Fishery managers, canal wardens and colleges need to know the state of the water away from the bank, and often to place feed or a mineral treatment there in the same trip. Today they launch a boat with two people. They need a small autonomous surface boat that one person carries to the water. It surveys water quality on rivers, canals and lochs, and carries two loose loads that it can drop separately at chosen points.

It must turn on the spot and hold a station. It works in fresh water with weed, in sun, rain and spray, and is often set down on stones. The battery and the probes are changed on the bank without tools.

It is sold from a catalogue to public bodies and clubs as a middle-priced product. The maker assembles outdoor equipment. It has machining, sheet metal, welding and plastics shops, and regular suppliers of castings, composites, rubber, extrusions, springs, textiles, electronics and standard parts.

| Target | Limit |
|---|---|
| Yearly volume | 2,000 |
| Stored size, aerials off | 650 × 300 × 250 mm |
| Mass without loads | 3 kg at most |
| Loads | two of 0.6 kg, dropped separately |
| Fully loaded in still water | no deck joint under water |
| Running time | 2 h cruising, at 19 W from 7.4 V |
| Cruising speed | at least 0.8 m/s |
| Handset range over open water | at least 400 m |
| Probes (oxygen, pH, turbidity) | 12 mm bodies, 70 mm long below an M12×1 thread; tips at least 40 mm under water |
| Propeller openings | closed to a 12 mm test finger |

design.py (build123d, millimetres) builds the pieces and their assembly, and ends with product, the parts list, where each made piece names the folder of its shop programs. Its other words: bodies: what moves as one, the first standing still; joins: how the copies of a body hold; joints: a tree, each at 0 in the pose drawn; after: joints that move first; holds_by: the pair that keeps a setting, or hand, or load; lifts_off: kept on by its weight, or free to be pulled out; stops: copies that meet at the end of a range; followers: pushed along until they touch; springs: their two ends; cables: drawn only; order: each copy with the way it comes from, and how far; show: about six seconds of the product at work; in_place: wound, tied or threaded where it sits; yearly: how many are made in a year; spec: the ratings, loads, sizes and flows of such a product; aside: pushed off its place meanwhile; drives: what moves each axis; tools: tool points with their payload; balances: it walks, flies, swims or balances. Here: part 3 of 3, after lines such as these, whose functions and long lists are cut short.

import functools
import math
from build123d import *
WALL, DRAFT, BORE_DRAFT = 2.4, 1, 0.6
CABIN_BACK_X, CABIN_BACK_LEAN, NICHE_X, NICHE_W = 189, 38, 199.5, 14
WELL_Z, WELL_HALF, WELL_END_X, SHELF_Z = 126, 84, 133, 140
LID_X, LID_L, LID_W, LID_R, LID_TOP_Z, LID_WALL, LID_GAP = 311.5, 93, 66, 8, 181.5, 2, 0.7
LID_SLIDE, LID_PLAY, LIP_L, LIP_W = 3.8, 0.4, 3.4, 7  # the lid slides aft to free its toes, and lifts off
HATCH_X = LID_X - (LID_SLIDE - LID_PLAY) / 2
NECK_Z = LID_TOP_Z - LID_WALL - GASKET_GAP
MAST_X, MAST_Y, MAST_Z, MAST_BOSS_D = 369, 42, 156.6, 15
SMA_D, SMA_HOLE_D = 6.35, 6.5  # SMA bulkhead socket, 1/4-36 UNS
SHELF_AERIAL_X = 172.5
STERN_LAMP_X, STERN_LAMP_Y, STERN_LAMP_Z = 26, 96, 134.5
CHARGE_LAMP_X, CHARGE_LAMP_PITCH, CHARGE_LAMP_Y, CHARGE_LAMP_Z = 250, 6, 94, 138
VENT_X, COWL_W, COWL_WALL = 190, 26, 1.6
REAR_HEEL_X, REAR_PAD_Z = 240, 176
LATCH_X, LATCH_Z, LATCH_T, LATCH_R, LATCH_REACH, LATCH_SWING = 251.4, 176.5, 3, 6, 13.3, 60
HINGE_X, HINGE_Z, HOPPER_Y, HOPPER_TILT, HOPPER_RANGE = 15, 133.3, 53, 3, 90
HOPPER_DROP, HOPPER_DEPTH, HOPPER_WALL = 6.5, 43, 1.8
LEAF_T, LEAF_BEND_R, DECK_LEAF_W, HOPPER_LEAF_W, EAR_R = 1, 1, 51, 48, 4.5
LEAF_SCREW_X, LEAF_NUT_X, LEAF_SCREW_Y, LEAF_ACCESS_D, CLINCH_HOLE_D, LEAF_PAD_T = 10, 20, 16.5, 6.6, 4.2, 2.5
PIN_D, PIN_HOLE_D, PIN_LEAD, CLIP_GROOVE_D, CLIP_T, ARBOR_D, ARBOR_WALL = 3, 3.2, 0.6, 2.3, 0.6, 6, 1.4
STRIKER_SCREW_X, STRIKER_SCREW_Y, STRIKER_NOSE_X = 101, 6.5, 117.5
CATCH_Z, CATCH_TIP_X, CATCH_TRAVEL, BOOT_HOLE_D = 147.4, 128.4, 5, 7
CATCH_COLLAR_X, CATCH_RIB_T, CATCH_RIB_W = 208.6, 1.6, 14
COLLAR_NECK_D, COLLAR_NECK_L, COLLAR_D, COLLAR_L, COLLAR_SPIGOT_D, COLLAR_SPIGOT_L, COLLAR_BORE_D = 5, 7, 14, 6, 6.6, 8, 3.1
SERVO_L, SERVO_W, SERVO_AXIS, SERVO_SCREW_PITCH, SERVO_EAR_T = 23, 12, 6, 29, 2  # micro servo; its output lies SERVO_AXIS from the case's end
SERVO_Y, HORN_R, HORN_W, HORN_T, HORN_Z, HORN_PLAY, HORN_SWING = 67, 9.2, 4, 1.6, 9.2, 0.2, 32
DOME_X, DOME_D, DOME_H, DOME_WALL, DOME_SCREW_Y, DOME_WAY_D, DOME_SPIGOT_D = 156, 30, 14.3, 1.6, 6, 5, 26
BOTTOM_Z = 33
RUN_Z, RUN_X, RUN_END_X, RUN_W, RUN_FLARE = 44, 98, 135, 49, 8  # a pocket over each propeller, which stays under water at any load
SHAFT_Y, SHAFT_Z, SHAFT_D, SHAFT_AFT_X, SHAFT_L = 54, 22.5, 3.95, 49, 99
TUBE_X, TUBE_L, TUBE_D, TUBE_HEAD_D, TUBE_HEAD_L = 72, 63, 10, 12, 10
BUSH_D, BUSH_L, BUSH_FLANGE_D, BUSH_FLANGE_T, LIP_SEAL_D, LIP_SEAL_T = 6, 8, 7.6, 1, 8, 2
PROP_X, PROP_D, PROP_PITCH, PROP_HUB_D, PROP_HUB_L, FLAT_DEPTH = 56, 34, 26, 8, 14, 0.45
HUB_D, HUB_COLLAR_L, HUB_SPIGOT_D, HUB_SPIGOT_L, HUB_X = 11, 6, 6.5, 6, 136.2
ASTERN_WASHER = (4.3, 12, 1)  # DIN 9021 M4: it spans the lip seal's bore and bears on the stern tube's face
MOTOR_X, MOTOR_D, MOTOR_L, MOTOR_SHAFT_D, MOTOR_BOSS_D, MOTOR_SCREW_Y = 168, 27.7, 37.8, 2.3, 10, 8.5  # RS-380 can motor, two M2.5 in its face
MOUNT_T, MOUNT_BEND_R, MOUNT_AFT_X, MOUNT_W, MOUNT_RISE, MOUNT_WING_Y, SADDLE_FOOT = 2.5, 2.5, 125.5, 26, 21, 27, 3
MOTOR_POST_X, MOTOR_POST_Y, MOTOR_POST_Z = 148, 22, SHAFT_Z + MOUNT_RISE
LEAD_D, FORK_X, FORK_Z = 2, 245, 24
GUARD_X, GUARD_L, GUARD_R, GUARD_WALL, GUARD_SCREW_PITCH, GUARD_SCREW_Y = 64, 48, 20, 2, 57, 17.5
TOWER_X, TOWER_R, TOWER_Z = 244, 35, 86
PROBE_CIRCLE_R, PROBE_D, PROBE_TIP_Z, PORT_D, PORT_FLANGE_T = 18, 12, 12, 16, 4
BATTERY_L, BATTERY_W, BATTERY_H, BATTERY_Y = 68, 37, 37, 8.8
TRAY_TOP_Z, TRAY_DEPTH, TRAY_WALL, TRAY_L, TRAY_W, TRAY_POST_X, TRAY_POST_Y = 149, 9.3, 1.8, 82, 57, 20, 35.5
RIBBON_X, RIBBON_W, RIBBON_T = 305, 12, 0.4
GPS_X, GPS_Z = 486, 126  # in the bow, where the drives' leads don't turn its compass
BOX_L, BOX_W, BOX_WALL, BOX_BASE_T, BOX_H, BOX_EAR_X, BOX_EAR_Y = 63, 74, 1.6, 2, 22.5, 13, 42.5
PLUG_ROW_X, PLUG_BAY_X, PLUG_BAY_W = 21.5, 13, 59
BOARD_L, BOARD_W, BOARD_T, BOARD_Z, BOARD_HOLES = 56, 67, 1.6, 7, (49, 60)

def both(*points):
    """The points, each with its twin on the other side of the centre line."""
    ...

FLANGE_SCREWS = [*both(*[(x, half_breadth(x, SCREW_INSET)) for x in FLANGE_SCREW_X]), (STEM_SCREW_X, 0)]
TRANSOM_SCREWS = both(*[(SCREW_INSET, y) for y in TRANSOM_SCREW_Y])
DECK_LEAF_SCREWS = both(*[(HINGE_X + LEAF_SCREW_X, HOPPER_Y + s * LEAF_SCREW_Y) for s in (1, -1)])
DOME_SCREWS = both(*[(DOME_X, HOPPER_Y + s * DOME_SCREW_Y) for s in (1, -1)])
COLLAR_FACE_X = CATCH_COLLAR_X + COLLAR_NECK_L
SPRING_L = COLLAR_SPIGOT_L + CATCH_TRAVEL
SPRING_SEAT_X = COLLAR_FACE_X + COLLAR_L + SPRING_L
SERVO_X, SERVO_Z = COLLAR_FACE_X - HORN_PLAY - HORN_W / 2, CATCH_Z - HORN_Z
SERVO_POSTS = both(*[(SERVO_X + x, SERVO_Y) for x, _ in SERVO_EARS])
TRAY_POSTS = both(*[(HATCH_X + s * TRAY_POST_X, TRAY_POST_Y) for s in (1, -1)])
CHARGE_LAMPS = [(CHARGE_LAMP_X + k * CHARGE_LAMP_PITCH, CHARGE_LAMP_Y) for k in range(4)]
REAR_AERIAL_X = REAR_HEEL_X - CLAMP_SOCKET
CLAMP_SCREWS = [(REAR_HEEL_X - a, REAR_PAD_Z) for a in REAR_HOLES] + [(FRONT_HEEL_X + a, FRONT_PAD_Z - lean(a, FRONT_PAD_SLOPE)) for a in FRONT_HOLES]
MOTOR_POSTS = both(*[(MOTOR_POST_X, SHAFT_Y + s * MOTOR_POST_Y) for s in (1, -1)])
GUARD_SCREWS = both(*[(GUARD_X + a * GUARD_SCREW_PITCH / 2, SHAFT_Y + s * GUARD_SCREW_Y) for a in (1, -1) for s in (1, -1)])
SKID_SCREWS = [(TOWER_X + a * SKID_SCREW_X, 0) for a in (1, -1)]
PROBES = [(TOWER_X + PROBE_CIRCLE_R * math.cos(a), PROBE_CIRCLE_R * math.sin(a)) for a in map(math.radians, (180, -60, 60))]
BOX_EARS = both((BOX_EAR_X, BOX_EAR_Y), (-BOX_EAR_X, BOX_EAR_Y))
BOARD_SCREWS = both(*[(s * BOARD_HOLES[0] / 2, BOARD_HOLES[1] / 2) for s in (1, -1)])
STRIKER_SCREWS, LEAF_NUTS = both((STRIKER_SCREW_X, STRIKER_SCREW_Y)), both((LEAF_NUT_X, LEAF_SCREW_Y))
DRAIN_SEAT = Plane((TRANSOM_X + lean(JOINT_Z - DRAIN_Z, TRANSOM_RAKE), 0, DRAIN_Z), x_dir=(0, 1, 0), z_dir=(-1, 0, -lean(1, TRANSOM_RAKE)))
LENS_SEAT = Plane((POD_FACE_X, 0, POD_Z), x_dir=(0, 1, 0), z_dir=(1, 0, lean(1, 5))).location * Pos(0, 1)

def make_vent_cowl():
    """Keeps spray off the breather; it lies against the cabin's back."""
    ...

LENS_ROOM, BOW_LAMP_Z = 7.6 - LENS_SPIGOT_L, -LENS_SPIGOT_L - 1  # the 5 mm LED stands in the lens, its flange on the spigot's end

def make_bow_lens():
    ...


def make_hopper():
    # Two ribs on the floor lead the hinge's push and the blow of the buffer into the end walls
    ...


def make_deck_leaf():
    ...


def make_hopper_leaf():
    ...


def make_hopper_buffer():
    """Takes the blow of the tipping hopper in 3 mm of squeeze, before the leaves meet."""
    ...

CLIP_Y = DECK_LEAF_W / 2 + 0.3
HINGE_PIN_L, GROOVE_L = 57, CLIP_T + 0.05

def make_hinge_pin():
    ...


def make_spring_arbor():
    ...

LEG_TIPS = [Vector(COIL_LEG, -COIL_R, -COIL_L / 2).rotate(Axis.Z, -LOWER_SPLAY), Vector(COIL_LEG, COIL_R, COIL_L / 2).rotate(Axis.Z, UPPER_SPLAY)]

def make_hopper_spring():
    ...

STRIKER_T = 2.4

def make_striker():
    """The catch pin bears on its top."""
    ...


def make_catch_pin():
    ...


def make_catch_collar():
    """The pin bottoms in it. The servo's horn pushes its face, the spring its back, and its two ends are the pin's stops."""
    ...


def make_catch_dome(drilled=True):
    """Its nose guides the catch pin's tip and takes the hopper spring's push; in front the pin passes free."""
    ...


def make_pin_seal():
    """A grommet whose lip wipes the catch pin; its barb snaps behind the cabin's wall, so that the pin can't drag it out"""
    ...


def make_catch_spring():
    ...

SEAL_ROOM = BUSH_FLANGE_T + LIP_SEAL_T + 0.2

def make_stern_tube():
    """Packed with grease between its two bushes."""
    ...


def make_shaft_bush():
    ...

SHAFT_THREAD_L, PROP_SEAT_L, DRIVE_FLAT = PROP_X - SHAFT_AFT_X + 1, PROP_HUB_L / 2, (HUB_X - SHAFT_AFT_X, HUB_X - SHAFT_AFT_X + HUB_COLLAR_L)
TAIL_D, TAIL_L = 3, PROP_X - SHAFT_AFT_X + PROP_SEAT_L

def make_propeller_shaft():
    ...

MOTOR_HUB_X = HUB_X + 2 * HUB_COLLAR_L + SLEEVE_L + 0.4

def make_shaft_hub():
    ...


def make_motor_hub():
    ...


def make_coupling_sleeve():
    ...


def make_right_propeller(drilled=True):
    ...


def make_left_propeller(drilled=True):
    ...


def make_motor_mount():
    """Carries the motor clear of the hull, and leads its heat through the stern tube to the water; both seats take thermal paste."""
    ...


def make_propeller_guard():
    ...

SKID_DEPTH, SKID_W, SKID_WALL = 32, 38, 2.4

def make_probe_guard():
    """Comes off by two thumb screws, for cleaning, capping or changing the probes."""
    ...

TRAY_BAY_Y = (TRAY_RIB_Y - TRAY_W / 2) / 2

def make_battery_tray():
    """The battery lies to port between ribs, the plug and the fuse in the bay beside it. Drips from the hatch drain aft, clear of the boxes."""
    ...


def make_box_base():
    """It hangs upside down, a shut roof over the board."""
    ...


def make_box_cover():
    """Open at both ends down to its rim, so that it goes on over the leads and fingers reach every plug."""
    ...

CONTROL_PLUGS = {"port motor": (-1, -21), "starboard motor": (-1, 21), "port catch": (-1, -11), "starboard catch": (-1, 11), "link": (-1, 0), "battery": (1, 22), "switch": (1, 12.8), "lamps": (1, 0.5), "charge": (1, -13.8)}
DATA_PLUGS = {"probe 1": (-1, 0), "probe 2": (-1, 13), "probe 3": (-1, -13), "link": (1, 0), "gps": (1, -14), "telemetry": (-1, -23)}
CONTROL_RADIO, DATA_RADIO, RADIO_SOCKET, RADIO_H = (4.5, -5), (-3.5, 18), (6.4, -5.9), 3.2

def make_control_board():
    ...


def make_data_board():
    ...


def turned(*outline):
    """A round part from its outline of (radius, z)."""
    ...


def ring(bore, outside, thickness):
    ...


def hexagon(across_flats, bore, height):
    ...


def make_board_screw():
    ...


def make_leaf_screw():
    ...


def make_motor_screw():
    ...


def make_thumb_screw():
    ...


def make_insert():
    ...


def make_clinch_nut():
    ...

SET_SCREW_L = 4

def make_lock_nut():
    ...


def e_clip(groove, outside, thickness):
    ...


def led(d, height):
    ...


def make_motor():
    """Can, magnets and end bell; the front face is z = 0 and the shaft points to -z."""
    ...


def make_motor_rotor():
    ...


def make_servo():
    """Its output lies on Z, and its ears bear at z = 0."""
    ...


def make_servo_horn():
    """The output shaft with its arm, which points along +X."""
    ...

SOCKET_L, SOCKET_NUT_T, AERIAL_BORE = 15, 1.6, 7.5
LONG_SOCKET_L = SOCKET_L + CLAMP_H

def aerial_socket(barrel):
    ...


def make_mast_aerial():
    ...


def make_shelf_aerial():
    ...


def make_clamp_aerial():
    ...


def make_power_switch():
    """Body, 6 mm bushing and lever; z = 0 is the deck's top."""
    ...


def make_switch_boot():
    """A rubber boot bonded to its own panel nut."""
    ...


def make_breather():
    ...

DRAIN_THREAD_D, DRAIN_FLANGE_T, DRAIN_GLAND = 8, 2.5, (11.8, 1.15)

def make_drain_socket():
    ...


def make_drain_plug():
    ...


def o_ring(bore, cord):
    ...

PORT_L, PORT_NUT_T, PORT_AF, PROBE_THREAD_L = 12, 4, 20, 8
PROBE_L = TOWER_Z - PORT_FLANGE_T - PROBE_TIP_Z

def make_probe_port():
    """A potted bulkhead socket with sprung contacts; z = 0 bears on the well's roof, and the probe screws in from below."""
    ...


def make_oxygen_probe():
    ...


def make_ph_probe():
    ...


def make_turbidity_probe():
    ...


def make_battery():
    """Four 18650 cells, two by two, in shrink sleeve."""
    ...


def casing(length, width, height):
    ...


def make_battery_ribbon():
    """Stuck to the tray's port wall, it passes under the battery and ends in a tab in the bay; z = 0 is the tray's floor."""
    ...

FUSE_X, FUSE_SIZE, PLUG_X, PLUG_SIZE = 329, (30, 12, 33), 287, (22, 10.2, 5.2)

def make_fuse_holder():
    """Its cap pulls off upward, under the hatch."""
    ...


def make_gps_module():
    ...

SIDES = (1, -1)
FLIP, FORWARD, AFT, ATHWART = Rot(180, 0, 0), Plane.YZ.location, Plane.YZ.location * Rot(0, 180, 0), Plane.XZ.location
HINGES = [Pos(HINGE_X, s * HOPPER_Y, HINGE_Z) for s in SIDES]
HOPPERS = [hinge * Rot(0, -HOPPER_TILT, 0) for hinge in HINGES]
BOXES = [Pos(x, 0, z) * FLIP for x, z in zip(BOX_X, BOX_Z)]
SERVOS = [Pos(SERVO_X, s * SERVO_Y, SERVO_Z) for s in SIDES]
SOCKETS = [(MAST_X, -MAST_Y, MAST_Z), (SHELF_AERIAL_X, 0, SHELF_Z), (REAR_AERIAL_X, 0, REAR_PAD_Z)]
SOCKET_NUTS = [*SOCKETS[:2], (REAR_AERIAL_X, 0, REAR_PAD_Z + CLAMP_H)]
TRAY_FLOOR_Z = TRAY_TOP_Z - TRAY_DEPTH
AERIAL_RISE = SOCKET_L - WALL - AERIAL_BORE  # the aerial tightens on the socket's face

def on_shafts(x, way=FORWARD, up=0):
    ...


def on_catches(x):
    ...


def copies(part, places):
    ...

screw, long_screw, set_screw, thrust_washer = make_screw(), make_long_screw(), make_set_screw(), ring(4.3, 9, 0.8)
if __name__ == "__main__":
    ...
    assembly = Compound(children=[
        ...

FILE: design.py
        Pos(SOCKETS[2]) * Pos(Z=-WALL) * aerial_socket(LONG_SOCKET_L),  # Long aerial socket-1
        *copies(hexagon(8, SMA_D, SOCKET_NUT_T), SOCKET_NUTS),  # Socket nut
        Pos(SOCKETS[0]) * Pos(Z=AERIAL_RISE) * make_mast_aerial(),  # Mast aerial-1
        Pos(SOCKETS[1]) * Pos(Z=AERIAL_RISE) * make_shelf_aerial(),  # Telemetry aerial-1
        Pos(SOCKET_NUTS[2]) * Pos(Z=AERIAL_RISE) * make_clamp_aerial(),  # Wi-Fi aerial-1
        Pos(MAST_X, MAST_Y, MAST_Z) * make_power_switch(),  # Power switch-1
        Pos(MAST_X, MAST_Y, MAST_Z) * make_switch_boot(),  # Switch boot-1
        Pos(VENT_X, 0, SHELF_Z) * make_breather(),  # Breather-1
        Pos(VENT_X, 0, SHELF_Z - WALL - 3) * hexagon(9, 6, 3),  # Breather nut-1
        Pos(VENT_X, 0, SHELF_Z) * make_vent_cowl(),  # Vent cowl-1
        LENS_SEAT * make_bow_lens(),  # Bow lens-1
        LENS_SEAT * Pos(Z=BOW_LAMP_Z) * led(5, 8.6),  # Bow lamp-1
        *copies(led(5, 8.6), both((STERN_LAMP_X, STERN_LAMP_Y, STERN_LAMP_Z - 2 * WALL - 1))),  # Stern lamp
        *copies(led(3, 5.16), [(x, y, CHARGE_LAMP_Z - WALL - 1) for x, y in CHARGE_LAMPS]),  # Charge lamp
        *copies(make_hopper(), HOPPERS),  # Hopper
        *copies(make_hopper_leaf(), [h * FLIP for h in HOPPERS]),  # Hopper leaf
        *copies(make_clinch_nut(), [h * Pos(x, y, HOPPER_DROP - LEAF_T) * FLIP for h in HOPPERS for x, y in LEAF_NUTS]),  # Leaf nut
        *copies(make_leaf_screw(), [h * Pos(x, y, HOPPER_DROP + LEAF_PAD_T) for h in HOPPERS for x, y in LEAF_NUTS]),  # Hopper leaf screw
        *copies(make_hopper_buffer(), [h * ATHWART for h in HINGES]),  # Hopper buffer
        *copies(make_striker(), [h * Pos(STRIKER_SCREW_X, 0, HOPPER_DROP) for h in HOPPERS]),  # Striker
        *copies(screw, [h * Pos(x, y, HOPPER_DROP - STRIKER_T) * FLIP for h in HOPPERS for x, y in STRIKER_SCREWS]),  # Striker screw
        *copies(make_deck_leaf(), HINGES),  # Deck leaf
        *copies(screw, [(x, y, WELL_Z + LEAF_T) for x, y in DECK_LEAF_SCREWS]),  # Deck leaf screw
        *copies(make_hinge_pin(), [h * ATHWART for h in HINGES]),  # Hinge pin
        *copies(e_clip(CLIP_GROOVE_D, 6, CLIP_T), [h * Pos(Y=s * (CLIP_Y + GROOVE_L / 2) + CLIP_T / 2) * ATHWART * Rot(Z=-90) for h in HINGES for s in SIDES]),  # Hinge clip
        *copies(make_spring_arbor(), [h * ATHWART for h in HINGES]),  # Spring arbor
        *copies(make_hopper_spring(), [h * ATHWART for h in HINGES]),  # Hopper spring
        *copies(make_catch_dome(), both((DOME_X, HOPPER_Y, SHELF_Z))),  # Catch dome
        *copies(screw, [Pos(x, y, SHELF_Z - WALL) * FLIP for x, y in DOME_SCREWS]),  # Dome screw
        *copies(make_catch_pin(), on_catches(CATCH_TIP_X)),  # Catch pin
        *copies(make_pin_seal(), on_catches(NICHE_X + 0.4)),  # Pin seal
        *copies(make_catch_collar(), on_catches(CATCH_COLLAR_X)),  # Catch collar
        *copies(set_screw, [Pos(COLLAR_FACE_X + COLLAR_L / 2, s * HOPPER_Y, CATCH_Z - PIN_D / 2 - SET_SCREW_L) * FLIP for s in SIDES]),  # Collar screw, thread lock
        *copies(make_catch_spring(), on_catches(SPRING_SEAT_X - SPRING_L)),  # Catch spring
        *copies(make_servo(), SERVOS),  # Servo
        *copies(make_servo_horn(), [servo * Rot(Z=-90 * s) for servo, s in zip(SERVOS, SIDES)]),  # Servo horn
        *copies(make_board_screw(), [Pos(x, y, SERVO_Z - SERVO_EAR_T) * FLIP for x, y in SERVO_POSTS]),  # Servo screw
        *copies(make_stern_tube(), on_shafts(TUBE_X)),  # Stern tube
        *copies(make_shaft_bush(), on_shafts(TUBE_X - BUSH_FLANGE_T) + on_shafts(TUBE_X + TUBE_L - SEAL_ROOM + BUSH_FLANGE_T, AFT)),  # Shaft bush
        *copies(turned((1.9, 0.7), (3.2, 0), (LIP_SEAL_D / 2, 0), (LIP_SEAL_D / 2, LIP_SEAL_T), (2.6, LIP_SEAL_T), (1.9, 1.1)), on_shafts(TUBE_X + TUBE_L - LIP_SEAL_T - 0.2)),  # Lip seal
        *copies(make_propeller_shaft(), on_shafts(SHAFT_AFT_X)),  # Propeller shaft
        *copies(thrust_washer, on_shafts(PROP_X + PROP_HUB_L + 0.1)),  # Thrust washer
        *copies(ring(*ASTERN_WASHER), on_shafts(TUBE_X + TUBE_L + 0.1)),  # Astern thrust washer
        on_shafts(PROP_X)[0] * make_left_propeller(),  # Port propeller-1
        on_shafts(PROP_X)[1] * make_right_propeller(),  # Starboard propeller-1
        *copies(make_lock_nut(), on_shafts(PROP_X, AFT)),  # Propeller nut
        *copies(make_shaft_hub(), on_shafts(HUB_X)),  # Shaft hub
        *copies(make_coupling_sleeve(), on_shafts(HUB_X + HUB_COLLAR_L + 0.2)),  # Coupling sleeve
        *copies(make_motor_hub(), on_shafts(MOTOR_HUB_X, AFT * Rot(Z=180))),  # Motor hub
        *copies(set_screw, on_shafts(HUB_X + HUB_COLLAR_L / 2, Pos(), SHAFT_D / 2 - FLAT_DEPTH + SET_SCREW_L) + on_shafts(MOTOR_HUB_X - HUB_COLLAR_L / 2, FLIP, -MOTOR_SHAFT_D / 2 - SET_SCREW_L)),  # Set screw, thread lock
        *copies(make_motor(), on_shafts(MOTOR_X)),  # Motor
        *copies(make_motor_rotor(), on_shafts(MOTOR_X)),  # Motor rotor
        *copies(make_motor_mount(), on_shafts(MOTOR_POST_X, Pos())),  # Motor mount
        *copies(make_motor_screw(), [Pos(Y=s * MOTOR_SCREW_Y) * face for s in SIDES for face in on_shafts(MOTOR_X - MOUNT_T, AFT)]),  # Motor screw, thread lock
        *copies(screw, [(x, y, MOTOR_POST_Z + MOUNT_T) for x, y in MOTOR_POSTS]),  # Motor mount screw
        *copies(make_propeller_guard(), on_shafts(GUARD_X, Pos())),  # Propeller guard
        *copies(screw, [Pos(x, y, RUN_Z - WALL) * FLIP for x, y in GUARD_SCREWS]),  # Guard screw
        DRAIN_SEAT.location * make_drain_socket(),  # Drain socket-1
        DRAIN_SEAT.location * Pos(Z=DRAIN_FLANGE_T - DRAIN_GLAND[1] / 2) * o_ring(DRAIN_THREAD_D, 1.5),  # Drain seal-1
        DRAIN_SEAT.location * Pos(Z=DRAIN_FLANGE_T) * make_drain_plug(),  # Drain plug-1
        *copies(make_probe_port(), [(x, y, TOWER_Z) for x, y in PROBES]),  # Probe port
        *copies(hexagon(PORT_AF, PORT_D, PORT_NUT_T), [(x, y, TOWER_Z + WALL) for x, y in PROBES]),  # Port nut
        Pos(*PROBES[0], PROBE_TIP_Z) * make_turbidity_probe(),  # Turbidity probe-1
        Pos(*PROBES[1], PROBE_TIP_Z) * make_ph_probe(),  # pH probe-1
        Pos(*PROBES[2], PROBE_TIP_Z) * make_oxygen_probe(),  # Oxygen probe-1
        Pos(TOWER_X, 0, BOTTOM_Z) * make_probe_guard(),  # Probe guard-1
        *copies(make_insert(), [Pos(x, y, BOTTOM_Z) * FLIP for x, y in SKID_SCREWS]),  # Guard insert
        *copies(make_thumb_screw(), [Pos(x, y, BOTTOM_Z - SKID_WALL) * FLIP for x, y in SKID_SCREWS]),  # Probe guard screw
        Pos(HATCH_X, 0, TRAY_TOP_Z) * make_battery_tray(),  # Battery tray-1
        *copies(screw, [Pos(x, y, TRAY_TOP_Z - 2) * FLIP for x, y in TRAY_POSTS]),  # Tray screw
        Pos(HATCH_X, BATTERY_Y, TRAY_FLOOR_Z) * make_battery(),  # Battery-1
        Pos(RIBBON_X, 0, TRAY_FLOOR_Z) * make_battery_ribbon(),  # Battery ribbon-1
        Pos(PLUG_X, TRAY_BAY_Y, TRAY_FLOOR_Z) * casing(*PLUG_SIZE),  # Battery plug-1
        Pos(FUSE_X, TRAY_BAY_Y, TRAY_FLOOR_Z) * make_fuse_holder(),  # Fuse holder-1
        Pos(GPS_X, 0, GPS_Z - 7) * make_gps_module(),  # GPS module-1
        *copies(make_box_base(), BOXES),  # Box base
        BOXES[0] * Pos(Z=BOARD_Z) * make_data_board(),  # Data board-1
        BOXES[1] * Pos(Z=BOARD_Z) * make_control_board(),  # Control board-1
        *copies(make_board_screw(), [b * Pos(x, y, BOARD_Z + BOARD_T) for b in BOXES for x, y in BOARD_SCREWS]),  # Board screw
        *copies(make_box_cover(), BOXES),  # Box cover
        *copies(long_screw, [b * Pos(x, y, 2 * BOX_BASE_T) for b in BOXES for x, y in BOX_EARS]),  # Box screw
    ])


# ---------------------------------------------------------------- product

BLACK, STAINLESS = "#26272b plastic", "stainless steel 316"
UP, DOWN, AHEAD, ASTERN = [0, 0, 1], [0, 0, -1], [1, 0, 0], [-1, 0, 0]
SIDE_NAMES = {1: "port", 2: "starboard"}


def made(folder, material, finish, **more):
    return {"folder": folder, "material": material, "finish": finish, **more}


def bought(name, material, finish, grams, **more):
    return {"bought": name, "material": material, "finish": finish, "grams": grams, **more}


def stainless(name):
    return {"bought": name, "material": STAINLESS, "finish": "stainless steel"}


def thread(male, d, pitch, start, end):
    """A thread on the piece's Z axis."""
    return {"male": male, "d": d, "pitch": pitch, "from": [0, 0, start], "to": [0, 0, end]}


def sma(male, start, end):
    return [thread(male, SMA_D, 0.706, start, end)]


def named(piece, *numbers):
    return [f"{piece}-{n}" for n in numbers]


def every(piece, count):
    return named(piece, *range(1, count + 1))


def put(names, way=None, travel=30):
    return {"put": [names] if isinstance(names, str) else names, **({"from": way, "travel": travel} if way else {})}


def side_of(n):
    return SIDES[n - 1]


def propeller(n):
    return f"{SIDE_NAMES[n].capitalize()} propeller-1"


def catch(n):
    return [f"Catch pin-{n}", f"Catch collar-{n}", f"Collar screw, thread lock-{n}"]


def drive_steps(n):
    return [
        {"group": f"stern tube {n}", "steps": [put(f"Stern tube-{n}"), put(f"Shaft bush-{n}", ASTERN, 12), put(f"Shaft bush-{n + 2}", AHEAD, 15), put(f"Lip seal-{n}", AHEAD, 8)]},
        {"put": [f"@stern tube {n}"], "path": [[16, 0, 0], [0, 0, 115]]},
        put(f"Propeller shaft-{n}", ASTERN, 150),
        {"put": [f"Astern thrust washer-{n}"], "path": [[15, 0, 0], [0, 0, 115]]},
        {"group": f"motor {n}", "steps": [
            put([f"Motor-{n}", f"Motor rotor-{n}"]),
            put(f"Motor mount-{n}", ASTERN, 20),
            put(named("Motor screw, thread lock", n, n + 2), ASTERN, 50),
            put(f"Motor hub-{n}", ASTERN, 45),
            put(f"Set screw, thread lock-{n + 2}", DOWN, 15),
            put(f"Coupling sleeve-{n}", ASTERN, 40),
            put(f"Shaft hub-{n}", ASTERN, 30),
        ]},
        {"put": [f"@motor {n}"], "path": [[13, 0, 0], [0, 0, 115]]},
        put(named("Motor mount screw", n, n + 2) + [f"Set screw, thread lock-{n}"], UP, 100),
        put(f"Thrust washer-{n}", ASTERN, 75),
        put(propeller(n), ASTERN, 75),
        put(f"Propeller nut-{n}", ASTERN, 60),
    ]

def catch_steps(n):
    return [
        put(f"Catch dome-{n}", UP, 50),
        put(named("Dome screw", n, n + 2), DOWN, 50),
        {"put": [f"Pin seal-{n}"], "path": [[-8, 0, 0], [0, 0, 50]]},
        {"group": f"collar {n}", "steps": [put(f"Catch collar-{n}"), put(f"Catch spring-{n}", AHEAD, 15)]},
        put(f"@collar {n}", DOWN, 60),
        put(f"Catch pin-{n}", ASTERN, 230),
        put(f"Collar screw, thread lock-{n}", DOWN, 50),
        put([f"Servo-{n}", f"Servo horn-{n}"], DOWN, 60),
        put(named("Servo screw", n, n + 2), DOWN, 50),
    ]


def hopper_steps(n):
    """The hinge is pinned on the bench and screwed down as one; the hopper then sits on its pegs, and is screwed from inside."""
    pair, outboard, hopper_up = (2 * n - 1, 2 * n), [0, side_of(n), 0], [-v for v in HOPPER_DOWN]
    return [
        put(f"Hopper buffer-{n}", UP, 30),
        {"group": f"hinge {n}", "steps": [
            put(f"Deck leaf-{n}"),
            {"group": f"coil {n}", "steps": [put(f"Spring arbor-{n}"), put(f"Hopper spring-{n}", outboard, 40)]},
            put(f"@coil {n}", UP, 20),
            {"group": f"leaf {n}", "steps": [put(f"Hopper leaf-{n}"), put(named("Leaf nut", *pair), HOPPER_DOWN, 15)]},
            put(f"@leaf {n}", UP, 20),
            put(f"Hinge pin-{n}", outboard, 65),
            put(named("Hinge clip", *pair), UP, 15),
        ]},
        put(f"@hinge {n}", UP, 40),
        put(named("Deck leaf screw", n, n + 2), UP, 40),
        {"group": f"hopper {n}", "steps": [put(f"Hopper-{n}"), put(f"Striker-{n}", HOPPER_DOWN, 15), put(named("Striker screw", *pair), HOPPER_DOWN, 15)]},
        {**put(f"@hopper {n}", hopper_up, 80), "aside": {copy: [CATCH_TRAVEL, 0, 0] for copy in catch(n)}},
        put(named("Hopper leaf screw", *pair), hopper_up, 70),
    ]


def box_steps(n, board):
    """The coaxial lead is pressed on to its radio before the cover goes on."""
    return [
        {"group": f"box {n}", "steps": [put(f"Box base-{n}"), put(board, DOWN, 15), put(named("Board screw", *range(4 * n - 3, 4 * n + 1)), DOWN, 15), put(f"Box cover-{n}", DOWN, 30)]},
        put(f"@box {n}", DOWN, 60),
        put(named("Box screw", *range(4 * n - 3, 4 * n + 1)), DOWN, 50),
    ]


HOPPER_DOWN = [math.sin(math.radians(HOPPER_TILT)), 0, -math.cos(math.radians(HOPPER_TILT))]
LENS_WAY = list(Plane(LENS_SEAT).z_dir)
# The handle is pulled up to let the lid pass under it, and laid over to starboard to let the battery pass beside it
HANDLE_UP, HANDLE_OVER = ({copy: way for copy in ("Grip-1", "Handle strap-1")} for way in ([-4, 0, 15], [-10, -23, 2]))


def cable(d, finish, *points):
    """A cable on the frame through points, each passed in the direction from the one before to the one after."""
    spots = [Vector(p) for p in points]
    ways = [((spots[min(k + 1, len(spots) - 1)] - p).normalized() if k < len(spots) - 1 else Vector()) + ((p - spots[k - 1]).normalized() if k else Vector()) for k, p in enumerate(spots)]
    return {"d": d, "finish": finish, "through": [["frame", list(p), list(w.normalized())] for p, w in zip(spots, ways)]}


def pair(d, plus, minus, *points):
    """Two leads from their own terminals that run on side by side."""
    return [cable(d, finish, *end, *[(x, y + s * 0.6 * d, z) for x, y, z in points]) for s, end, finish in zip(SIDES, (plus, minus), ("red plastic", "black plastic"))]


def into(box, row, y):
    """Up through a cover's bay to a plug on the board."""
    return [tuple((BOXES[box] * Pos(row * PLUG_ROW_X, y, z)).position) for z in (BOX_H + 3, BOARD_Z + BOARD_T)]


def to_control(plug, shift=0):
    row, y = CONTROL_PLUGS[plug]
    return into(1, row, y + shift)


def to_data(plug):
    return into(0, *DATA_PLUGS[plug])


def radio_socket(box, row, radio):
    """The U.FL socket on a radio module, on the side of a row of plugs."""
    return tuple((BOXES[box] * Pos(radio[0] + row * RADIO_SOCKET[0], radio[1] + row * RADIO_SOCKET[1], BOARD_Z + BOARD_T + RADIO_H)).position)


def sided(s, *points):
    return [(x, s * y, z) for x, y, z in points]


def side_leads(n):
    """Motor, servo and stern lamp of one side. The loop in the motor's leads lets the deck be lifted to reach the plugs."""
    s, side, tag = side_of(n), SIDE_NAMES[n], MOTOR_X + MOTOR_L + 5
    motor = [[(tag, s * SHAFT_Y + t * 10, SHAFT_Z), (tag + 8, s * SHAFT_Y + t * 8, SHAFT_Z + 0.5)] for t in SIDES]
    lamp = [[(STERN_LAMP_X, s * STERN_LAMP_Y + t, STERN_LAMP_Z - 2 * WALL - 5), (STERN_LAMP_X + 1, s * (STERN_LAMP_Y - 1) + t, 117)] for t in SIDES]
    tail = SERVO_X + SERVO_L - SERVO_AXIS
    return [
        *pair(LEAD_D, *motor, *sided(s, (FORK_X - 8, SHAFT_Y, FORK_Z), (FORK_X + 8, SHAFT_Y, FORK_Z), (268, 54, 29), (296, 53, 50), (335, 48, 63), (348, 44, 75), (336, 42, 85), (312, 38, 80), (296, 30, 82), (297, 23, 95)), *to_control(f"{side} motor")),
        cable(2.4, "orange plastic", *sided(s, (tail, SERVO_Y, 122), (tail + 9, SERVO_Y - 1, 121), (275, 50, 109), (291, 28, 100), (300, 13, 100)), *to_control(f"{side} catch")),
        *pair(1.2, *lamp, *sided(s, (42, 88, 109), (140, 90, 107), (225, 90, 105), (290, 76, 99), (325, 46, 93), (342, 12, 95)), *to_control("lamps", -4 * s)),
    ]


BAY_Z, TAIL, PORT_TOP = TRAY_FLOOR_Z + PLUG_SIZE[2] / 2, WALL + 9, TOWER_Z + PORT_L
PLUG_ENDS, FUSE_ENDS = ([x + s * size[0] / 2 for s in (-1, 1)] for x, size in ((PLUG_X, PLUG_SIZE), (FUSE_X, FUSE_SIZE)))
SERVO, MOTOR = "micro servo with horn, metal gears, 7.4 V 0.9 A, 0.37 N m stall", "brushed DC motor RS-380, 7.4 V 2.5 A, with suppression capacitors"

product = {
    "name": "Autonomous survey boat",
    "yearly": 2000,
    "balances": True,  # it floats 2 degrees down by the bow when empty, with 16 mm of water over the propellers, and 8 by the stern at full load, with the seam 12 mm clear
    "pieces": {
        "Hull": made("hull", "ASA", "#17181b plastic"),
        "Deck": made("deck", "ASA", "#303134 plastic"),
        "Flange seal": bought("closed-cell silicone sponge cord 3 mm, joined to a ring 1305 long", "foam", "black rubber", 4),
        "Hatch lid": made("hatch_lid", "ASA", BLACK),
        "Hatch gasket": made("hatch_gasket", "foam", "black rubber"),
        "Battery pad": made("battery_pad", "foam", "black rubber"),
        "Hatch latch": made("hatch_latch", "PA6-GF30", BLACK),
        "Latch wave washer": bought("light wave spring 6.1 x 9 x 0.1, 0.7 high, 10 N at 0.35", "stainless spring steel 301", "stainless steel", 0.05, flexible=True),
        "Latch washer": bought("fender washer M3, 3.2 x 12 x 1", STAINLESS, "stainless steel", 0.8),
        "Handle strap": bought("polyester webbing 25 x 2 mm, 300 long, ends doubled, box-stitched and hot-punched", "fabric", "#1c1c1e fabric", 10),
        "Grip": made("grip", "TPE", "#34353a plastic"),
        "Front clamp": made("front_clamp", "ASA", BLACK),
        "Rear clamp": made("rear_clamp", "ASA", BLACK),
        "Aerial socket": bought("SMA bulkhead socket, sealed, 15 mm barrel, with coaxial lead", "brass", "gold", 4, threads=sma(True, 0, SOCKET_L)),
        "Long aerial socket": bought("SMA bulkhead socket, sealed, 22 mm barrel, with coaxial lead", "brass", "gold", 5, threads=sma(True, 0, LONG_SOCKET_L)),
        "Socket nut": bought("SMA nut 1/4-36", "brass", "gold", 0.4, threads=sma(False, 0, SOCKET_NUT_T)),
        "Mast aerial": bought("2.4 GHz 5 dBi whip antenna, SMA, with knuckle", "TPU", BLACK, 22, threads=sma(False, 0, AERIAL_BORE)),
        "Telemetry aerial": bought("868 MHz whip antenna, SMA", "TPU", BLACK, 9, threads=sma(False, 0, AERIAL_BORE)),
        "Wi-Fi aerial": bought("2.4 GHz stub antenna, SMA", "TPU", BLACK, 6, threads=sma(False, 0, AERIAL_BORE)),
        "Power switch": bought("miniature toggle switch 10 A 12 V, 6 mm bushing", "PBT", "stainless steel", 6, threads=[thread(True, 6, 0.75, -WALL, 5)]),
        "Switch boot": bought("sealing boot with nut M6x0.75", "silicone", "black rubber", 1, threads=[thread(False, 6, 0.75, 0, 3.5)]),
        "Breather": bought("membrane vent plug M6x0.75, IP67", "PA6", BLACK, 0.7, threads=[thread(True, 6, 0.75, -7, 0)]),
        "Breather nut": bought("lock nut M6x0.75, nylon", "PA6", BLACK, 0.2, threads=[thread(False, 6, 0.75, 0, 3)]),
        "Vent cowl": made("vent_cowl", "ASA", BLACK),
        "Bow lens": made("bow_lens", "PC", "clear"),
        "Bow lamp": {"bought": "LED 5", "finish": "white plastic"},
        "Stern lamp": {"bought": "LED 5", "finish": "clear"},
        "Charge lamp": {"bought": "LED 3", "finish": "green plastic"},
        "Hopper": made("hopper", "ASA", "#1d1e22 plastic"),
        "Hopper leaf": made("hopper_leaf", STAINLESS, "stainless steel"),
        "Deck leaf": made("deck_leaf", STAINLESS, "stainless steel"),
        "Hinge pin": made("hinge_pin", STAINLESS, "stainless steel"),
        "Leaf nut": {"bought": "CLINCH M3", "material": "precipitation-hardened stainless steel A286", "finish": "stainless steel"},  # type SP, 35 HRC, for stainless sheet to 90 HRB; the leaves are annealed sheet
        "Hopper leaf screw": stainless("ISO7045 M3x6"),
        "Hopper buffer": made("hopper_buffer", "rubber EPDM", "black rubber"),
        "Hinge clip": stainless("DIN6799 2.3"),
        "Spring arbor": made("spring_arbor", "acetal (POM)", BLACK),
        "Hopper spring": made("hopper_spring", "stainless spring steel 301", "stainless steel"),
        "Striker": made("striker", "acetal (POM)", BLACK),
        "Catch dome": made("catch_dome", "ASA", "white plastic"),
        "Catch pin": made("catch_pin", STAINLESS, "stainless steel"),
        "Catch collar": made("catch_collar", "aluminium 6061-T6", "aluminium"),
        "Collar screw, thread lock": stainless("ISO4026 M3x4"),
        "Pin seal": made("pin_seal", "silicone", "black rubber"),
        "Catch spring": made("catch_spring", "stainless steel 304", "stainless steel"),
        "Servo": bought(SERVO, "PA6", BLACK, 12.5),
        "Servo horn": bought(SERVO, "PA6", "white plastic", 1.5),
        "Stern tube": made("stern_tube", "brass C360", "brass"),
        "Shaft bush": made("shaft_bush", "phosphor bronze", "bronze"),
        "Lip seal": bought("shaft lip seal 4 x 8 x 2, NBR", "rubber NBR", "black rubber", 0.2),
        "Propeller shaft": made("propeller_shaft", STAINLESS, "stainless steel", threads=[thread(True, TAIL_D, 0.5, 0, SHAFT_THREAD_L)]),
        "Thrust washer": {"bought": "NYLON M4"},
        "Astern thrust washer": bought("large nylon washer DIN 9021 M4, 4.3 x 12 x 1", "PA6", "white plastic", 0.1),  # greased with the stern tube
        "Port propeller": made("left_propeller", "PA6-GF30", BLACK),
        "Starboard propeller": made("right_propeller", "PA6-GF30", BLACK),
        "Propeller nut": stainless("ISO10511 M3"),
        "Shaft hub": made("shaft_hub", "brass C360", "brass"),
        "Motor hub": made("motor_hub", "brass C360", "brass"),
        "Coupling sleeve": made("coupling_sleeve", "rubber NBR", "black rubber"),
        "Set screw, thread lock": stainless("ISO4026 M3x4"),
        "Motor": bought(MOTOR, "steel", "zinc steel", 48, threads=[{"male": False, "d": 2.5, "pitch": 0.45, "from": [s * MOTOR_SCREW_Y, 0, 0], "to": [s * MOTOR_SCREW_Y, 0, 3]} for s in SIDES]),
        "Motor rotor": bought(MOTOR, "steel", "copper", 23),
        "Motor mount": made("motor_mount", "aluminium 5052-H32", "aluminium"),
        "Motor screw, thread lock": stainless("ISO7045 M2.5x5"),
        "Propeller guard": made("propeller_guard", "PA6-GF30", BLACK),
        "Drain socket": bought("transom drain socket M8", "PA6", BLACK, 0.5, threads=[thread(False, DRAIN_THREAD_D, 1.25, -6, DRAIN_FLANGE_T - DRAIN_GLAND[1])]),
        "Drain plug": bought("knurled drain plug M8", "PA6", BLACK, 1.5, threads=[thread(True, DRAIN_THREAD_D, 1.25, -8, 0)]),
        "Drain seal": {"bought": "ORING 8x1.5", "material": "rubber NBR", "finish": "black rubber"},
        "Probe port": bought("bulkhead probe socket M16x1.5 with its sealing rings and lead, potted, IP68", "PPS", BLACK, 8, threads=[thread(True, PORT_D, 1.5, 0, PORT_L), thread(False, PROBE_D, 1, -PORT_FLANGE_T, PROBE_THREAD_L - PORT_FLANGE_T)]),
        "Port nut": bought("lock nut M16x1.5", "PA6", "light grey plastic", 1, threads=[thread(False, PORT_D, 1.5, 0, PORT_NUT_T)]),
        **{name: bought(f"{kind}, screw-in, 12 mm, {supply}", material, finish, grams, threads=[thread(True, PROBE_D, 1, PROBE_L, PROBE_L + PROBE_THREAD_L)]) for name, kind, supply, material, finish, grams in (
            ("Turbidity probe", "turbidity probe", "RS-485, 7.4 V 20 mA", STAINLESS, "stainless steel", 52),
            ("pH probe", "pH and temperature probe", "isolated RS-485, 7.4 V 10 mA", "PPS", "blue plastic", 28),
            ("Oxygen probe", "dissolved oxygen probe", "isolated RS-485, 7.4 V 15 mA", STAINLESS, "stainless steel", 52),
        )},
        "Guard insert": {"bought": "INSERT M3x4"},
        "Probe guard screw": bought("knurled thumb screw DIN 464 M3x6", STAINLESS, "stainless steel", 3.7, threads=[thread(True, 3, 0.5, -6, 0)]),
        "Probe guard": made("probe_guard", "ASA", BLACK),
        "Battery tray": made("battery_tray", "ASA", BLACK),
        "Battery": bought("lithium-ion battery 7.4 V 5.2 Ah with protection board and thermistor", "PVC", "blue plastic", 195),
        "Battery ribbon": bought("polyester pull ribbon 12 mm, 105 long", "fabric", "red fabric", 0.4),
        "Battery plug": bought("XT30 plug and socket, keyed, 15 A", "PA6", "yellow plastic", 2),
        "Fuse holder": bought("in-line mini blade fuse holder with fuse 10 A", "PA6", "red plastic", 8),
        "GPS module": bought("GPS and compass module 24 x 21 x 7, 3.3 V", "ceramic", "tan plastic", 13),
        "Box base": made("box_base", "ASA", BLACK),
        "Box cover": made("box_cover", "ASA", BLACK),
        "Data board": made("data_board", "FR4", "green"),
        "Control board": made("control_board", "FR4", "green"),
        **{f"{name} screw": stainless("TAPPING 2.2x6.5") for name in ("Board", "Servo")},
        **{f"{name} screw": stainless("TAPPING 2.9x13") for name in ("Transom", "Handle", "Box")},
        **{f"{name} screw": stainless("TAPPING 2.9x9.5") for name in ("Flange", "Latch", "Striker", "Deck leaf", "Dome", "Motor mount", "Guard", "Tray")},
    },
    "bodies": {
        "frame": ["Hull-1"],
        **{f"{side} shaft": [propeller(n), *[f"{p}-{n}" for p in ("Propeller shaft", "Propeller nut", "Shaft hub", "Coupling sleeve", "Motor hub", "Motor rotor")], *named("Set screw, thread lock", n, n + 2)] for n, side in SIDE_NAMES.items()},
        **{f"{side} bin": [f"Hopper-{n}", f"Hopper leaf-{n}", f"Striker-{n}", *[copy for p in ("Leaf nut", "Hopper leaf screw", "Striker screw") for copy in named(p, 2 * n - 1, 2 * n)]] for n, side in SIDE_NAMES.items()},
        **{f"{side} pin": catch(n) for n, side in SIDE_NAMES.items()},
        **{f"{side} horn": [f"Servo horn-{n}"] for n, side in SIDE_NAMES.items()},
        "lid": ["Hatch lid-1", "Hatch gasket-1", "Battery pad-1"],
        "latch": ["Hatch latch-1"],
    },
    "joins": [
        *[[copy, "Hatch lid-1", "glue"] for copy in ("Hatch gasket-1", "Battery pad-1")],  # self-adhesive
        ["Grip-1", "Handle strap-1", "press"],
        ["Bow lamp-1", "Bow lens-1", "glue"],
        *[[copy, "Deck-1", "glue"] for copy in ["Bow lens-1", "Vent cowl-1", "GPS module-1", *every("Stern lamp", 2), *every("Charge lamp", 4), *every("Hopper buffer", 2)]],
        *[[copy, "Battery tray-1", "glue"] for copy in ("Battery ribbon-1", "Fuse holder-1")],
        ["Battery plug-1", "Battery tray-1", "rests"],
        ["Drain socket-1", "Hull-1", "glue"],
        *[[copy, "Hull-1", "press"] for copy in every("Guard insert", 2)],
        *[join for n in SIDE_NAMES for join in (
            [f"Stern tube-{n}", "Hull-1", "glue"],
            [f"Shaft bush-{n}", f"Stern tube-{n}", "press"],
            [f"Shaft bush-{n + 2}", f"Stern tube-{n}", "press"],
            [f"Lip seal-{n}", f"Stern tube-{n}", "press"],
            [f"Coupling sleeve-{n}", f"Shaft hub-{n}", "press"],
            [f"Coupling sleeve-{n}", f"Motor hub-{n}", "press"],
            *[[copy, f"Hopper leaf-{n}", "press"] for copy in named("Leaf nut", 2 * n - 1, 2 * n)],
            [f"Pin seal-{n}", "Deck-1", "press"],
            [f"Catch dome-{n}", "Deck-1", "glue"],  # a bed of sealant, which shuts its screws' holes
        )],
    ],
    "joints": [
        *[{"name": f"{side} propeller", "type": "hinge", "on": "frame", "moves": f"{side} shaft", "at": [TUBE_X, side_of(n) * SHAFT_Y, SHAFT_Z], "axis": AHEAD} for n, side in SIDE_NAMES.items()],
        *[{"name": f"{side} release", "type": "hinge", "on": "frame", "moves": f"{side} horn", "at": [SERVO_X, side_of(n) * SERVO_Y, CATCH_Z], "axis": [0, 0, side_of(n)], "range": [0, HORN_SWING]} for n, side in SIDE_NAMES.items()],
        *[{"name": f"{side} catch", "type": "slide", "on": "frame", "moves": f"{side} pin", "at": [CATCH_COLLAR_X, side_of(n) * HOPPER_Y, CATCH_Z], "axis": AHEAD, "range": [0, CATCH_TRAVEL]} for n, side in SIDE_NAMES.items()],
        *[{"name": f"{side} hopper", "type": "hinge", "on": "frame", "moves": f"{side} bin", "at": [HINGE_X, side_of(n) * HOPPER_Y, HINGE_Z], "axis": [0, -1, 0], "range": [0, HOPPER_RANGE], "after": {f"{side} release": HORN_SWING}, "holds_by": [f"Catch pin-{n}", f"Striker-{n}"]} for n, side in SIDE_NAMES.items()],
        {"name": "hatch latch", "type": "hinge", "on": "frame", "moves": "latch", "at": [LATCH_X, 0, LATCH_Z], "axis": UP, "range": [0, LATCH_SWING], "holds_by": ["Latch wave washer-1", "Hatch latch-1"]},
        {"name": "hatch", "type": "slide", "on": "frame", "moves": "lid", "at": [LID_X, 0, NECK_Z], "axis": ASTERN, "range": [0, LID_SLIDE], "after": {"hatch latch": LATCH_SWING}, "lifts_off": True, "holds_by": ["Hatch latch-1", "Hatch lid-1"]},
    ],
    "followers": [{"joint": f"{side} catch", "between": [f"Catch collar-{n}", f"Servo horn-{n}"], "toward": -1} for n, side in SIDE_NAMES.items()],
    "stops": [
        *[{"joint": f"{side} hopper", "at": HOPPER_RANGE, "between": [f"Hopper-{n}", f"Hopper buffer-{n}"]} for n, side in SIDE_NAMES.items()],
        *[{"joint": f"{side} catch", "at": at, "between": [f"Catch collar-{n}", "Deck-1"]} for n, side in SIDE_NAMES.items() for at in (0, CATCH_TRAVEL)],
        *[{"joint": "hatch latch", "at": at, "between": ["Hatch latch-1", "Deck-1"]} for at in (0, LATCH_SWING)],
        *[{"joint": "hatch", "at": at, "between": ["Hatch lid-1", stop]} for at, stop in ((0, "Front clamp-1"), (LID_SLIDE, "Deck-1"))],
    ],
    "springs": [spring for n, side in SIDE_NAMES.items() for spring in (
        {"copy": f"Hopper spring-{n}", **{end: [body, list((HINGES[n - 1] * ATHWART * Pos(tip)).position)] for end, body, tip in zip(("from", "to"), ("frame", f"{side} bin"), LEG_TIPS)}},
        {"copy": f"Catch spring-{n}", "from": ["frame", [SPRING_SEAT_X, side_of(n) * HOPPER_Y, CATCH_Z]], "to": [f"{side} pin", [SPRING_SEAT_X - SPRING_L, side_of(n) * HOPPER_Y, CATCH_Z]]},
    )],
    "drives": [drive for n, side in SIDE_NAMES.items() for drive in (
        {"joint": f"{side} propeller", "by": [f"Motor-{n}", f"Motor rotor-{n}"], "rated": 0.015, "peak": 0.025, "speed": 42000},
        {"joint": f"{side} release", "by": [f"Servo-{n}", f"Servo horn-{n}"], "rated": 0.12, "peak": 0.37, "speed": 450},
    )],
    "tools": [{"on": f"Hopper-{n}", "at": [70, side_of(n) * HOPPER_Y, 145], "payload_kg": 0.6} for n in SIDE_NAMES],
    # 7.4 V, 10 A: battery > XT30 plug > fuse > control board J1 > toggle switch on J2, which cuts every drive.
    # Switched 7.4 V: two MOSFET bridges (5 A, 20 A peak) to the motors on 1 mm2 pairs, each with a shunt by which the controller holds a fouled
    # propeller to 4 A; two servos (0.9 A each, stalled); one MOSFET to the three lamps (15 mA each); 0.2 A through the link to the data board.
    # 3.3 V, 0.4 A, stepped down on the control board: controller with the handset radio (mast aerial), gyroscope, charge lamps.
    # 3.3 V, 0.5 A, stepped down on the data board: logger with Wi-Fi (after aerial), LoRa radio (shelf aerial), GPS module.
    # The controller reads the trim from the gyroscope's accelerometer: with over half load it draws both catches together, so that the boat doesn't run on with a list.
    # The three probes take switched 7.4 V and RS-485 from the data board. There are no brakes, encoders or fans.
    "cables": [
        # The pack's own lead is folded into the bay, long enough to lift the pack out before it is unplugged
        *pair(LEAD_D, [(340, -6, 175), (336, -9.5, 176.5)], [(340, -8, 173), (336, -11.8, 176)], (314, -12, 176.5), (298, -14, 176.5), *[(x, TRAY_BAY_Y, z) for x, z in ((286, 175), (279, 169), (283, 162), (292, 159), (292, 151), (280, 150), (272, 148), (272, BAY_Z + 1), (PLUG_ENDS[0], BAY_Z))]),
        cable(LEAD_D, "red plastic", (PLUG_ENDS[1], TRAY_BAY_Y + 2.5, BAY_Z), (306, TRAY_BAY_Y + 1, BAY_Z + 1), (FUSE_ENDS[0], TRAY_BAY_Y, BAY_Z + 2)),
        # Out and back lie side by side, so that their fields cancel
        *pair(LEAD_D, [(FUSE_ENDS[1], TRAY_BAY_Y, BAY_Z + 2), (347, TRAY_BAY_Y, BAY_Z + 5)], [(PLUG_ENDS[1], TRAY_BAY_Y - 2.5, BAY_Z), (310, -26.6, BAY_Z), (318, -26.8, BAY_Z), (338, -26.8, BAY_Z), (343, -26.6, BAY_Z + 1), (347, -25, BAY_Z + 5)], (352, -22, 153), (359, -22, 148), (361, -22, 130), (361, -22, 107), (354, -22, 99), *to_control("battery")),
        *pair(LEAD_D, [(MAST_X + 4, MAST_Y, MAST_Z - 24), (MAST_X + 3.5, MAST_Y + 1, 125)], [(MAST_X - 4, MAST_Y, MAST_Z - 24), (MAST_X - 3, MAST_Y - 1, 125)], (369, 38, 111), (365, 20, 96), (353, -7, 94), *to_control("switch")),
        *side_leads(1),
        *side_leads(2),
        *pair(1.2, *[[tuple((LENS_SEAT * Pos(t, 0, z)).position) for z in (BOW_LAMP_Z - 4, -16)] for t in SIDES], (438, 0, 138), (420, 0, 132), (384, 0, 130), (371, 0, 122), (367, 0, 107), (356, 0, 99), *to_control("lamps")),
        *[cable(1.6, "grey plastic", (x, y, CHARGE_LAMP_Z - WALL - 5), (x + 2, y - 1, 122), (300, 80 - 2 * k, 105), (335, 52 - 2 * k, 97), (345, 24 - 2 * k, 98), *to_control("charge", 2 * k - 3)) for k, (x, y) in enumerate(CHARGE_LAMPS)],
        cable(3, "grey plastic", *to_control("link")[::-1], (307, 1, 95), (320, 4, 89), (375, 6, 87), (418, 5, 84), (431, 1, 89), *to_data("link")),
        cable(2.5, "black rubber", (GPS_X - 12, 0, GPS_Z - 5.5), (465, 3, 118), (455, 9, 103), (445, 13, 91), (436, 14, 91), *to_data("gps")),
        # The probes' leads are long enough to lift the deck
        cable(3, "black rubber", (*PROBES[0], PORT_TOP), (227, 0, 107), (238, 0, 113), (262, 0, 109), (283, 0, 99), (288.5, 0, 80), (292, 0, 62), (306, 0, 53), (345, 0, 53), (376, 0, 62), (389, 0, 83), *to_data("probe 1")),
        *[cable(3, "black rubber", (*PROBES[n], PORT_TOP), *sided(-side_of(n), (254.5, 15.5, 105), (263, 15, 109), (275, 14, 105), (285, 13, 94), (288, 8, 78), (292, 8, 62), (306, 10, 53), (345, 12, 53), (376, 13, 62), (389, 13, 83)), *to_data(f"probe {n + 1}")) for n in SIDE_NAMES],
        cable(1.8, "black rubber", (MAST_X, -MAST_Y, MAST_Z - TAIL), (370, -41, 133), (372, -28, 119), (366, 0, 114), (356, 7, 114), (346, 7.2, 114.5), (339, 9.5, 117), radio_socket(1, 1, CONTROL_RADIO)),
        cable(1.8, "black rubber", (SHELF_AERIAL_X, 0, SHELF_Z - TAIL), (174, 3, 119), (198, 38, 105), (250, 58, 97), (320, 58, 89), (364, 44, 87), (386, 27, 89), *to_data("telemetry")),
        cable(1.8, "black rubber", (REAR_AERIAL_X, 0, REAR_PAD_Z - TAIL), (212, -3, 153), (224, -24, 137), (270, -44, 117), (300, -52, 105), (360, -46, 101), (378, -27, 105), (392, -24, 107), radio_socket(0, -1, DATA_RADIO)),
    ],
    "order": [
        put("Hull-1"),
        *drive_steps(1),
        *drive_steps(2),
        put(every("Propeller guard", 2), DOWN, 50),
        put(every("Guard screw", 8), DOWN, 50),
        put(every("Guard insert", 2), DOWN, 45),
        put(every("Probe port", 3), DOWN, 105),
        put(every("Port nut", 3), UP, 40),
        put("Drain socket-1", list(DRAIN_SEAT.z_dir), 30),
        {"group": "drain plug", "steps": [put("Drain plug-1"), put("Drain seal-1", list(-DRAIN_SEAT.z_dir), 12)]},
        put("@drain plug", list(DRAIN_SEAT.z_dir), 30),
        put("Flange seal-1", UP, 35),
        {"group": "deck", "steps": [
            put("Deck-1"),
            {"group": "bow lamp", "steps": [put("Bow lens-1"), put("Bow lamp-1", [-v for v in LENS_WAY], 12)]},
            put("@bow lamp", LENS_WAY, 80),
            put(every("Stern lamp", 2) + every("Charge lamp", 4) + ["Power switch-1", "GPS module-1"], DOWN, 70),
            put(["Switch boot-1", "Breather-1"], UP, 45),
            put("Breather nut-1", DOWN, 40),
            put("Vent cowl-1", UP, 50),
            *catch_steps(1),
            *catch_steps(2),
            {"group": "tray", "steps": [put("Battery tray-1"), put(["Battery ribbon-1", "Battery plug-1", "Fuse holder-1"], UP, 20)]},
            put("@tray", DOWN, 80),
            put(every("Tray screw", 4), DOWN, 60),
            *box_steps(1, "Data board-1"),
            *box_steps(2, "Control board-1"),
            {"group": "handle", "steps": [put("Grip-1"), {"put": ["Handle strap-1"], "in_place": "threaded"}]},
            put("@handle", UP, 40),
            put(["Rear clamp-1", "Front clamp-1"], UP, 60),
            put(every("Handle screw", len(CLAMP_SCREWS)), UP, 60),
            put(every("Aerial socket", 2) + ["Long aerial socket-1"], DOWN, 100),
            put(every("Socket nut", 3), UP, 45),
        ]},
        put("@deck", UP, 60),  # the leads of motors and probes are plugged in while it is held above the hull
        put(every("Flange screw", len(FLANGE_SCREWS)), UP, 30),
        put(every("Transom screw", len(TRANSOM_SCREWS)), DOWN, 30),
        *hopper_steps(1),
        *hopper_steps(2),
        {"put": ["Battery-1"], "path": [[0, 0, 41], [0, 70, 0]], "aside": HANDLE_OVER},
        {"group": "lid", "steps": [put("Hatch lid-1"), put(["Hatch gasket-1", "Battery pad-1"], DOWN, 25)]},
        {"put": ["@lid"], "path": [[-LID_SLIDE, 0, 0], [0, 0, 18], [-7, 0, 0], [0, 80, 0]], "aside": HANDLE_UP},
        put("Hatch latch-1", UP, 12),
        put("Latch wave washer-1", UP, 15),
        put("Latch washer-1", UP, 15),
        put("Latch screw-1", UP, 20),
        put(["Turbidity probe-1", "pH probe-1", "Oxygen probe-1"], DOWN, 95),
        put("Probe guard-1", DOWN, 40),
        put(every("Probe guard screw", 2), DOWN, 50),
        put(["Mast aerial-1", "Telemetry aerial-1", "Wi-Fi aerial-1"], UP, 30),
    ],
    "show": [
        {"light": True, "seconds": 0.4},
        {"move": {"port propeller": -1080, "starboard propeller": 1080}, "seconds": 1.6, "steady": True},
        {"move": {"port propeller": -1800, "starboard propeller": 360}, "seconds": 1, "steady": True},
        {"move": {"port release": HORN_SWING, "starboard release": HORN_SWING}, "seconds": 0.4},
        {"move": {"port hopper": HOPPER_RANGE, "starboard hopper": HOPPER_RANGE}, "seconds": 1.4},
        {"move": {"port release": 0, "starboard release": 0, "port propeller": -2520, "starboard propeller": 1080}, "seconds": 1.2, "steady": True},
    ],
    # Power and running time are those of cruising; flat out the boat draws 37 W and runs an hour
    "spec": {"grams": 2300, "volts": 7.4, "watts": 19, "run_hours": 2, "use": "outdoor, wet"},
}
